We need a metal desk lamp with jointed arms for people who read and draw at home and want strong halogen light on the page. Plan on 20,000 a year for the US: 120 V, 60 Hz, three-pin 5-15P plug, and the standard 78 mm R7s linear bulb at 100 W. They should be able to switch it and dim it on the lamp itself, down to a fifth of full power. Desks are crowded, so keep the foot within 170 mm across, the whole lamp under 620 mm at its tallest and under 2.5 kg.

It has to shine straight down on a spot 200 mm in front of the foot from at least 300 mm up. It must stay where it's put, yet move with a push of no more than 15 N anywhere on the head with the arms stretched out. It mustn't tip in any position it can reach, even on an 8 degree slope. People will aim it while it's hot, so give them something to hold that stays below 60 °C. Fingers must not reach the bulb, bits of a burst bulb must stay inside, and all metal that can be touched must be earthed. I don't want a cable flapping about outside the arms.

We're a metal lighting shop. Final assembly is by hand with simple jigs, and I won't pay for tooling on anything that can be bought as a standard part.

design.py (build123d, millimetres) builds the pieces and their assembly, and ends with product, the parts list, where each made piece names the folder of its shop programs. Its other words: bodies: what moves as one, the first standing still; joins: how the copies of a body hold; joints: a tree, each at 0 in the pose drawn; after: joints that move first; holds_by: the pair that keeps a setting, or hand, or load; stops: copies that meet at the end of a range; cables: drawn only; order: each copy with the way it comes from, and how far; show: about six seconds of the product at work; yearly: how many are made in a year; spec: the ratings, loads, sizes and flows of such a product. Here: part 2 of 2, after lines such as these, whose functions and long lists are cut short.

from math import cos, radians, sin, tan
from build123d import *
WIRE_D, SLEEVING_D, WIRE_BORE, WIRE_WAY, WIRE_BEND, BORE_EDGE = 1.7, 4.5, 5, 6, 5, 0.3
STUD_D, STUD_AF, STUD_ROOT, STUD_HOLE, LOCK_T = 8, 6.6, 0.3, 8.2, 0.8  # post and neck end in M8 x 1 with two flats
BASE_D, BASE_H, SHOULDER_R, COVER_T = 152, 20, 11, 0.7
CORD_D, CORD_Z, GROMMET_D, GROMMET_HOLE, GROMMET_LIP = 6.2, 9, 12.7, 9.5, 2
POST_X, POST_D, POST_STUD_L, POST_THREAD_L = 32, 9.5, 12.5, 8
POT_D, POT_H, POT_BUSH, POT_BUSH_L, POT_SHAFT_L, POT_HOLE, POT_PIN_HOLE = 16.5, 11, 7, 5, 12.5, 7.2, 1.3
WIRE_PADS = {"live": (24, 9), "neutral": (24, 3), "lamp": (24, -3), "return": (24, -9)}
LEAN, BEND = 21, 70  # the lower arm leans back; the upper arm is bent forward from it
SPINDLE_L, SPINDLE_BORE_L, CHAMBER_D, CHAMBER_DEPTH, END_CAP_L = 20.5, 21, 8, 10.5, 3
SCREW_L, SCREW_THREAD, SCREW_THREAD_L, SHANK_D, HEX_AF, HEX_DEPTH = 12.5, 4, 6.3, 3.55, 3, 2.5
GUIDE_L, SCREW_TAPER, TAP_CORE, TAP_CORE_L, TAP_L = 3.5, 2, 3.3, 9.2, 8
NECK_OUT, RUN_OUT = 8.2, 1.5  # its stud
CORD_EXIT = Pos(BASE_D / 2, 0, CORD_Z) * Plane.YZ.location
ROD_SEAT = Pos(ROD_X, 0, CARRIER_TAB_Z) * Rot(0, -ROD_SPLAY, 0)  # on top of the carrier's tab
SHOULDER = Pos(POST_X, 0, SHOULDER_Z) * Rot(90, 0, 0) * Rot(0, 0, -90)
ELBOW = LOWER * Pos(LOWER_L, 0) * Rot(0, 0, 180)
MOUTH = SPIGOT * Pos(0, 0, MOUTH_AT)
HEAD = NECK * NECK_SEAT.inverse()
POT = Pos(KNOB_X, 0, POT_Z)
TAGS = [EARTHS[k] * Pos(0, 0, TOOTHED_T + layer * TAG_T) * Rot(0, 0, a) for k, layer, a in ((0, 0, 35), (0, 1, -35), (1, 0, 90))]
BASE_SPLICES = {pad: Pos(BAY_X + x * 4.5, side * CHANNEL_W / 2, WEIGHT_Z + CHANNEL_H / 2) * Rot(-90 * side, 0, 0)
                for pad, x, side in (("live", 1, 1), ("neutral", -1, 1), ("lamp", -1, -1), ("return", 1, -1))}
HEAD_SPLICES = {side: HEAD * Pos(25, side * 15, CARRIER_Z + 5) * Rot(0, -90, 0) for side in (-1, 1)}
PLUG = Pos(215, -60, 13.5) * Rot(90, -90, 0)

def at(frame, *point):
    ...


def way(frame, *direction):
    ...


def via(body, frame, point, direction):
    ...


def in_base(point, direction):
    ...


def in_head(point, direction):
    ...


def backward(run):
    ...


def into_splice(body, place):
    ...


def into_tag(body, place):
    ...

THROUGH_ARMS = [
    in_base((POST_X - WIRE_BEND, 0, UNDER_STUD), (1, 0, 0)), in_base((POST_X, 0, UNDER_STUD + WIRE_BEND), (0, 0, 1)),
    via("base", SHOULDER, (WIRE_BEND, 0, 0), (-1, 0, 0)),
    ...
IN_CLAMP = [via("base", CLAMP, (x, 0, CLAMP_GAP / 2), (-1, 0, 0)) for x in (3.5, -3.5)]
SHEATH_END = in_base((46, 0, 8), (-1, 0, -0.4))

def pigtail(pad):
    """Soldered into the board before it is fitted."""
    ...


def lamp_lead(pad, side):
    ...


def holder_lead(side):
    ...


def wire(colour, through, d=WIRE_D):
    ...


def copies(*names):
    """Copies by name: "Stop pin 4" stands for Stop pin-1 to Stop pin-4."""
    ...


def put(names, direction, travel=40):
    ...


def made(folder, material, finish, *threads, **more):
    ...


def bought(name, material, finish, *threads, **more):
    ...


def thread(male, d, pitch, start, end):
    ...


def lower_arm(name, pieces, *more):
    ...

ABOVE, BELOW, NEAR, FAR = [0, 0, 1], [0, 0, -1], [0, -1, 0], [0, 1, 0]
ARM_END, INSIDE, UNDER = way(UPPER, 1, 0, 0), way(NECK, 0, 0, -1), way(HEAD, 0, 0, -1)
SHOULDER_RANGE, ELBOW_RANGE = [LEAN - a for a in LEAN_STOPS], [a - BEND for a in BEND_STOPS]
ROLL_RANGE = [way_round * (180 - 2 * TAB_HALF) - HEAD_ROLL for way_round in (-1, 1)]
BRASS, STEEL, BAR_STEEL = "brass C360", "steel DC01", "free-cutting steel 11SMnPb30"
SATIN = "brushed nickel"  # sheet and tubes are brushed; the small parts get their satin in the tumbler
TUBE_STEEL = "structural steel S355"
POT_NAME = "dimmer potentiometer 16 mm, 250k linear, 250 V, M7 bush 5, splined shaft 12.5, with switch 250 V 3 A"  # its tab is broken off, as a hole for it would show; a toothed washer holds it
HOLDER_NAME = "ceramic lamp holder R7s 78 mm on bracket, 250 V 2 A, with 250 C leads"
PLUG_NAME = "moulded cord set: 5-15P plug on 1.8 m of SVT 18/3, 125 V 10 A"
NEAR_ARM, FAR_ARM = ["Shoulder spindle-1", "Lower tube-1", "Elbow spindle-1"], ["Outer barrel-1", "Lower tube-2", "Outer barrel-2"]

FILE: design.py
BRAZED = [("Post-1", "Shoulder barrel-1"), ("Upper tube-1", "Elbow barrel-1"), ("Upper tube-1", "Swivel spigot-1"), ("Neck-1", "Swivel sleeve-1"),
          ("Aiming rod-1", "Carrier-1"), *[(arm[1], barrel) for arm in (NEAR_ARM, FAR_ARM) for barrel in arm[::2]]]
SPINDLE_THREAD = thread(False, SCREW_THREAD, 0.7, -SPINDLE_L, TAP_L - SPINDLE_L)

product = {
    "name": "Articulated halogen desk lamp",
    "yearly": 20000,
    "pieces": {
        "Cover": made("cover", STEEL, SATIN),

        "Weight": made("weight", "cast iron", "black paint"),
        "Bottom plate": made("bottom_plate", "galvanised steel DX51D", "zinc steel"),
        "Felt pad": made("felt_pad", "felt", "black felt"),
        "Insulator": made("insulator", "PC V0", "black plastic"),
        "Insulator lid": made("insulator_lid", "PC V0", "black plastic"),
        "Dimmer board": made("dimmer_board", "FR4", "green"),
        "Knob": made("knob", BRASS, "nickel"),
        "Collar": made("collar", "brass C260", "brass"),
        "Post": made("post", BAR_STEEL, "nickel", thread(True, STUD_D, 1, -POST_STUD_L, POST_THREAD_L - POST_STUD_L)),
        "Shoulder barrel": made("shoulder_barrel", BAR_STEEL, SATIN),
        "Elbow barrel": made("elbow_barrel", BAR_STEEL, SATIN),
        "Shoulder spindle": made("shoulder_spindle", BAR_STEEL, SATIN, SPINDLE_THREAD),
        "Elbow spindle": made("elbow_spindle", BAR_STEEL, SATIN, SPINDLE_THREAD),
        "Outer barrel": made("outer_barrel", BAR_STEEL, SATIN),
        "Lower tube": made("lower_tube", TUBE_STEEL, SATIN),
        "Upper tube": made("upper_tube", TUBE_STEEL, SATIN),
        "End cap": made("end_cap", "cold-heading steel C10C", SATIN),
        "Pivot screw": made("pivot_screw", "cold-heading steel C10C", SATIN, thread(True, SCREW_THREAD, 0.7, -SCREW_L, SCREW_THREAD_L - SCREW_L)),
        "Swivel spigot": made("swivel_spigot", BAR_STEEL, SATIN),
        "Swivel sleeve": made("swivel_sleeve", BRASS, SATIN),
        "Retainer": made("retainer", BRASS, "brass"),
        "Swivel plug": made("swivel_plug", BRASS, SATIN),
        "Neck": made("neck", BRASS, SATIN, thread(True, STUD_D, 1, -NECK_OUT, -RUN_OUT)),
        "Shade": made("shade", STEEL, SATIN),
        "Carrier": made("carrier", "mild steel S235", "brass"),
        "Reflector": made("reflector", "aluminium 1050-H14", "aluminium"),
        "Glass clip": made("glass_clip", "stainless spring steel 301", "stainless steel", flexible=True),
        "Aiming rod": made("aiming_rod", "stainless steel 304", "brass"),
        "Finger grip": bought("silicone tube 3 x 7, 200 C, cut to 20 mm", "rubber", "black rubber", grams=0.8),
        "Glass": bought("frosted borosilicate safety glass, dome 100 x 19 x 3", "glass", "frosted glass", grams=58),
        "Bulb": bought("linear halogen bulb R7s 78 mm, 120 V 100 W", "glass", "clear", grams=5),
        "Lamp holder bracket": bought(HOLDER_NAME, "steel", "zinc steel", grams=8),
        "Lamp holder end": bought(HOLDER_NAME, "ceramic", "white", grams=4),
        "Lamp holder contact": bought(HOLDER_NAME, "stainless spring steel", "nickel", grams=0.4, flexible=True),
        "Potentiometer": bought(POT_NAME, "zinc steel", "zinc steel", thread(True, POT_BUSH, 0.75, 0.3, POT_BUSH_L), grams=9),
        "Potentiometer shaft": bought(POT_NAME, "aluminium", "aluminium", grams=1),
        "Potentiometer nut": bought("slotted round panel nut M7x0.75, 10 wide, 2 thick, brass", "brass", "nickel", thread(False, POT_BUSH, 0.75, 0, 2)),
        "Mains plug": bought(PLUG_NAME, "pvc", "black plastic", grams=20),
        "Mains plug pins": bought(PLUG_NAME, "brass", "brass", grams=7),
        "Grommet": bought("rubber grommet for a 9.5 mm hole, 9.5 x 6.4, 0.8 mm panel", "rubber", "black rubber", grams=0.4),
        "Cord clamp": bought("nylon cord clamp for two M3 screws, 20 x 7 x 8, cord 6 to 6.5", "pa6", "black plastic", grams=1),
        "Base splice": bought("closed-end crimp cap for two 18 AWG wires, 300 V, 105 C", "pa6", "white plastic", grams=0.5),
        "Head splice": bought("porcelain twist-on connector for two 18 AWG wires, 300 V, 300 C", "ceramic", "white", grams=1.2),
        "Friction washer": bought("vulcanised fibre washer 10 x 14 x 1", "fibre", "grey"),
        "Earthing washer": bought("dry sintered bronze friction washer 10 x 14 x 1", "sintered bronze", "bronze"),  # earths the arm that holds the wires
        "Thrust washer": bought("phenolic laminate washer 7 x 10 x 0.5, 150 C", "phenolic laminate", "brown"),
        "Shim": bought("hardened shim washer 7 x 12 x 0.2", "spring steel", "bright steel"),
        "Disc spring": bought("disc spring DIN 2093 A, 12.5 x 6.2 x 0.7, 660 N", "spring steel 51CrV4", "nickel", flexible=True),
        "Swivel spring": bought("disc spring 12.5 x 7.2 x 0.35, 0.75 high, stainless, 130 N", "stainless spring steel", "stainless steel", flexible=True),
        **{name: bought("toothed lock washer M8, DIN 6798 A", "zinc steel", "zinc steel") for name in ("Post lock washer", "Neck lock washer")},
        "Potentiometer lock washer": bought("toothed lock washer M7, DIN 6798 A", "zinc steel", "zinc steel"),
        "Toothed washer": bought("toothed lock washer M3, DIN 6798 A", "zinc steel", "zinc steel"),  # those on the reflector bite through its anodising
        "Earth tag": bought("bare crimp ring terminal M3, 0.5-1.5 mm2, nickel-plated, 340 C", "copper, nickel-plated", "nickel", grams=0.4),
        **{name: {"bought": "ISO4035 M8x1"} for name in ("Post nut", "Neck nut")},
        "Stop pin": {"bought": "ISO2338 2.5x6"},
        "Clinch nut": {"bought": "CLINCH M3"},
        "Plate screw": {"bought": "ISO7045 M3x8"},
        "Clamp screw": {"bought": "ISO7045 M3x12"},
        "Clip screw": {"bought": "ISO7045 M3x5"},
        **{name: {"bought": "ISO7045 M3x6"} for name in ("Earth screw", "Holder screw")},
    },
    "bodies": {
        "base": copies("Cover"),
        "knob": copies("Knob", "Potentiometer shaft"),
        "lower arm": NEAR_ARM + FAR_ARM + copies("End cap 2", "Stop pin 2", "Friction washer 2", "Earthing washer 2", "Disc spring 8", "Pivot screw 2"),
        "upper arm": copies("Elbow barrel", "Upper tube", "Swivel spigot", "Swivel spring 2", "Thrust washer", "Retainer"),
        "head": copies("Shim", "Swivel sleeve", "Swivel plug", "Neck", "Head splice 2", "Shade", "Carrier", "Neck lock washer", "Neck nut", "Aiming rod", "Finger grip", "Lamp holder bracket",
                       "Lamp holder end 2", "Lamp holder contact 2", "Reflector", "Holder screw 2", "Clinch nut 3", "Bulb", "Glass", "Glass clip 3", "Clip screw 3")
        + copies("Toothed washer 4")[1:] + ["Earth tag-3", "Earth screw-2"],
    },

    "joins": [
        *[[*pair, "solder"] for pair in BRAZED],  # silver-brazed by torch in jigs before plating
        *[[f"Stop pin-{k}", f"Outer barrel-{k}", "press"] for k in (1, 2)],  # a light drive fit; the washer over the pin keeps it in
        *[[f"Clinch nut-{k}", "Reflector-1", "press"] for k in (1, 2, 3)],  # clinched
        *[["Bulb-1", f"Lamp holder contact-{k}", "snap"] for k in (1, 2)],  # held between two sprung points
        *[[f"Pivot screw-{k}", name, "glue"] for k, name in enumerate(NEAR_ARM[::2], 1)],  # thread locker that a key can undo
        *[[f"End cap-{k}", name, "press"] for k, name in enumerate(NEAR_ARM[::2], 1)],
        ["Retainer-1", "Swivel spigot-1", "press"], ["Swivel plug-1", "Swivel sleeve-1", "press"],
        ["Knob-1", "Potentiometer shaft-1", "press"], ["Potentiometer-1", "Dimmer board-1", "solder"],
        ["Finger grip-1", "Aiming rod-1", "press"],  # held by its own stretch
        ["Grommet-1", "Cover-1", "snap"], ["Felt pad-1", "Bottom plate-1", "glue"], ["Insulator lid-1", "Cover-1", "glue"],
    ],
    "joints": [
        {"name": "dimmer", "type": "hinge", "on": "base", "moves": "knob", "at": at(POT, 0, 0, 0), "axis": BELOW, "range": [-240, 60]},  # off in the first 30 degrees
        {"name": "shoulder", "type": "hinge", "on": "base", "moves": "lower arm", "at": at(SHOULDER, 0, 0, 0), "axis": NEAR, "range": SHOULDER_RANGE,
         "after": {"elbow": -BEND}, "holds_by": ["Friction washer-1", "Shoulder barrel-1"]},  # with the elbow straight, the head clears the desk
        {"name": "elbow", "type": "hinge", "on": "lower arm", "moves": "upper arm", "at": at(ELBOW, 0, 0, 0), "axis": NEAR, "range": ELBOW_RANGE,
         "after": {"roll": 120}, "holds_by": ["Friction washer-2", "Elbow barrel-1"]},  # with the shade turned outward, the lamp folds
        {"name": "roll", "type": "hinge", "on": "upper arm", "moves": "head", "at": at(MOUTH, 0, 0, 0), "axis": ARM_END, "range": ROLL_RANGE,
         "holds_by": ["Swivel spring-2", "Shim-1"]},  # the same springs press the thrust washer, which holds most
    ],
    "stops": [
        *[{"joint": "shoulder", "at": a, "between": ["Stop pin-1", "Shoulder barrel-1"]} for a in SHOULDER_RANGE],
        *[{"joint": "elbow", "at": a, "between": ["Stop pin-2", "Elbow barrel-1"]} for a in ELBOW_RANGE],
        *[{"joint": "roll", "at": a, "between": ["Swivel plug-1", "Retainer-1"]} for a in ROLL_RANGE],
    ],

    "cables": [
        # the 1.8 m cord is drawn short
        wire("black rubber", [via("base", PLUG, (0, 0, 44), (0, 0, 1)), in_base((135, -55, CORD_D / 2), (-1, 0.7, 0)), in_base((118, -14, 4), (-1, 1.6, 0.5)),
                              in_base((99, 0, 12.5), (-1, 0, 0)), *[via("base", CORD_EXIT, (0, 0, z), (0, 0, -1)) for z in (3, -4)], *IN_CLAMP, SHEATH_END], CORD_D),
        wire("black plastic", [SHEATH_END, in_base((36, 8, 6), (-1, 0.3, 0)), *into_splice("base", BASE_SPLICES["live"])], 2.1),
        wire("white plastic", [SHEATH_END, in_base((POST_X, 6, 5), (-1, 0, 0)), *into_splice("base", BASE_SPLICES["neutral"])], 2.1),
        wire("green plastic", [SHEATH_END, in_base((POST_X, -10, 8), (-1, 0, 0)), *into_tag("base", TAGS[0])], 2.1),
        *[wire(f"{colour} pfa", pigtail(pad)) for pad, colour in zip(WIRE_PADS, ("black", "white", "black", "white"))],
        wire("white glass braid", THROUGH_ARMS, SLEEVING_D),
        wire("black pfa", lamp_lead("lamp", -1)), wire("white pfa", lamp_lead("return", 1)),
        wire("green pfa", [*backward(into_tag("base", TAGS[1])), in_base((23, 5, 6), (-0.5, -1, -1)), *THROUGH_ARMS,
                           in_head((37, -12, 17), (-1, -0.5, 0.5)), *into_tag("head", TAGS[2])]),
        *[wire("white pfa", holder_lead(side)) for side in HEAD_SPLICES],
    ],
    "order": [
        {"group": "post", "steps": [{"put": ["Shoulder barrel-1"]}, put("Post-1", BELOW)]},
        lower_arm("near arm", NEAR_ARM),
        lower_arm("far arm", FAR_ARM, put(copies("Stop pin 2"), NEAR)),
        {"group": "swivel", "steps": [{"put": ["Swivel sleeve-1"]}, put("Neck-1", INSIDE)]},
        {"group": "upper arm", "steps": [
            {"put": ["Elbow barrel-1"]},
            *[put(name, ARM_END) for name in (*copies("Upper tube", "Swivel spigot", "Swivel spring 2", "Shim"), "@swivel", "Thrust washer-1", "Retainer-1")]]},
        {"group": "carrier", "steps": [{"put": ["Carrier-1"]}, put("Aiming rod-1", way(HEAD * ROD_SEAT, 0, 0, -1))]},
        {"group": "dimmer", "steps": [{"put": ["Dimmer board-1"]}, put(copies("Potentiometer", "Potentiometer shaft"), ABOVE), put("Potentiometer lock washer-1", ABOVE)]},
        {"group": "reflector", "steps": [{"put": ["Reflector-1"]}, put(copies("Clinch nut 3"), way(HEAD, 0, 0, 1))]},
        {"put": ["Cover-1"]},
        put("Grommet-1", [1, 0, 0]), put("Insulator lid-1", BELOW), put("@dimmer", BELOW),
        *[put(name, ABOVE) for name in ("Potentiometer nut-1", "Knob-1", "Collar-1", "@post")],
        *[put(name, BELOW) for name in copies("Weight", "Post lock washer", "Post nut")],
        put("Earthing washer-1", NEAR), put("@near arm", NEAR), put("Earthing washer-2", FAR), put("@upper arm", FAR),
        put(copies("Friction washer 2"), FAR), put("@far arm", FAR),
        *[put([f"Disc spring-{k}", f"Disc spring-{k + 4}"], FAR) for k in (1, 2, 3, 4)], put(copies("Pivot screw 2"), FAR),
        put(copies("End cap 2"), NEAR), put("Swivel plug-1", ARM_END),  # these three ends stay open until the sleeved wires are drawn in
        *[put(name, INSIDE, 25) for name in ("Shade-1", "@carrier", "Neck lock washer-1", "Neck nut-1")],
        *[put(name, UNDER) for name in ("Toothed washer-2", "Earth tag-3", "Earth screw-2")], put(copies("Head splice 2"), UNDER),
        put(copies("Lamp holder bracket", "Lamp holder end 2", "Lamp holder contact 2"), UNDER),
        put("@reflector", UNDER), put(copies("Toothed washer 4")[2:], UNDER), put(copies("Holder screw 2"), UNDER),
        put(copies("Mains plug", "Mains plug pins"), ABOVE), put("Cord clamp-1", BELOW), put(copies("Clamp screw 2"), BELOW),
        *[put(name, BELOW) for name in copies("Toothed washer", "Earth tag 2", "Earth screw", "Base splice 4", "Insulator", "Bottom plate")],
        put(copies("Plate screw 3"), BELOW), put("Felt pad-1", BELOW),
        put("Bulb-1", UNDER), put("Glass-1", UNDER), put(copies("Glass clip 3"), UNDER), put(copies("Clip screw 3"), UNDER),
        put("Finger grip-1", way(HEAD * ROD_SEAT, 0, 0, -1)),
    ],
    "show": [
        {"move": {"dimmer": -240}, "seconds": 0.5},
        {"move": {"dimmer": -210}, "seconds": 0.2},
        {"light": True, "seconds": 0.2},
        {"move": {"dimmer": 60}, "seconds": 0.8},
        {"move": {"shoulder": 45, "elbow": -45}, "seconds": 1.5},
        {"move": {"roll": 55}, "seconds": 1},
        {"move": {"roll": -35}, "seconds": 1},
        {"move": {"shoulder": 0, "elbow": 0, "roll": 0}, "seconds": 1.3},
    ],
    "spec": {"volts": 120, "watts": 100, "grams": 2200, "size": [None, BASE_D, 415]},
}
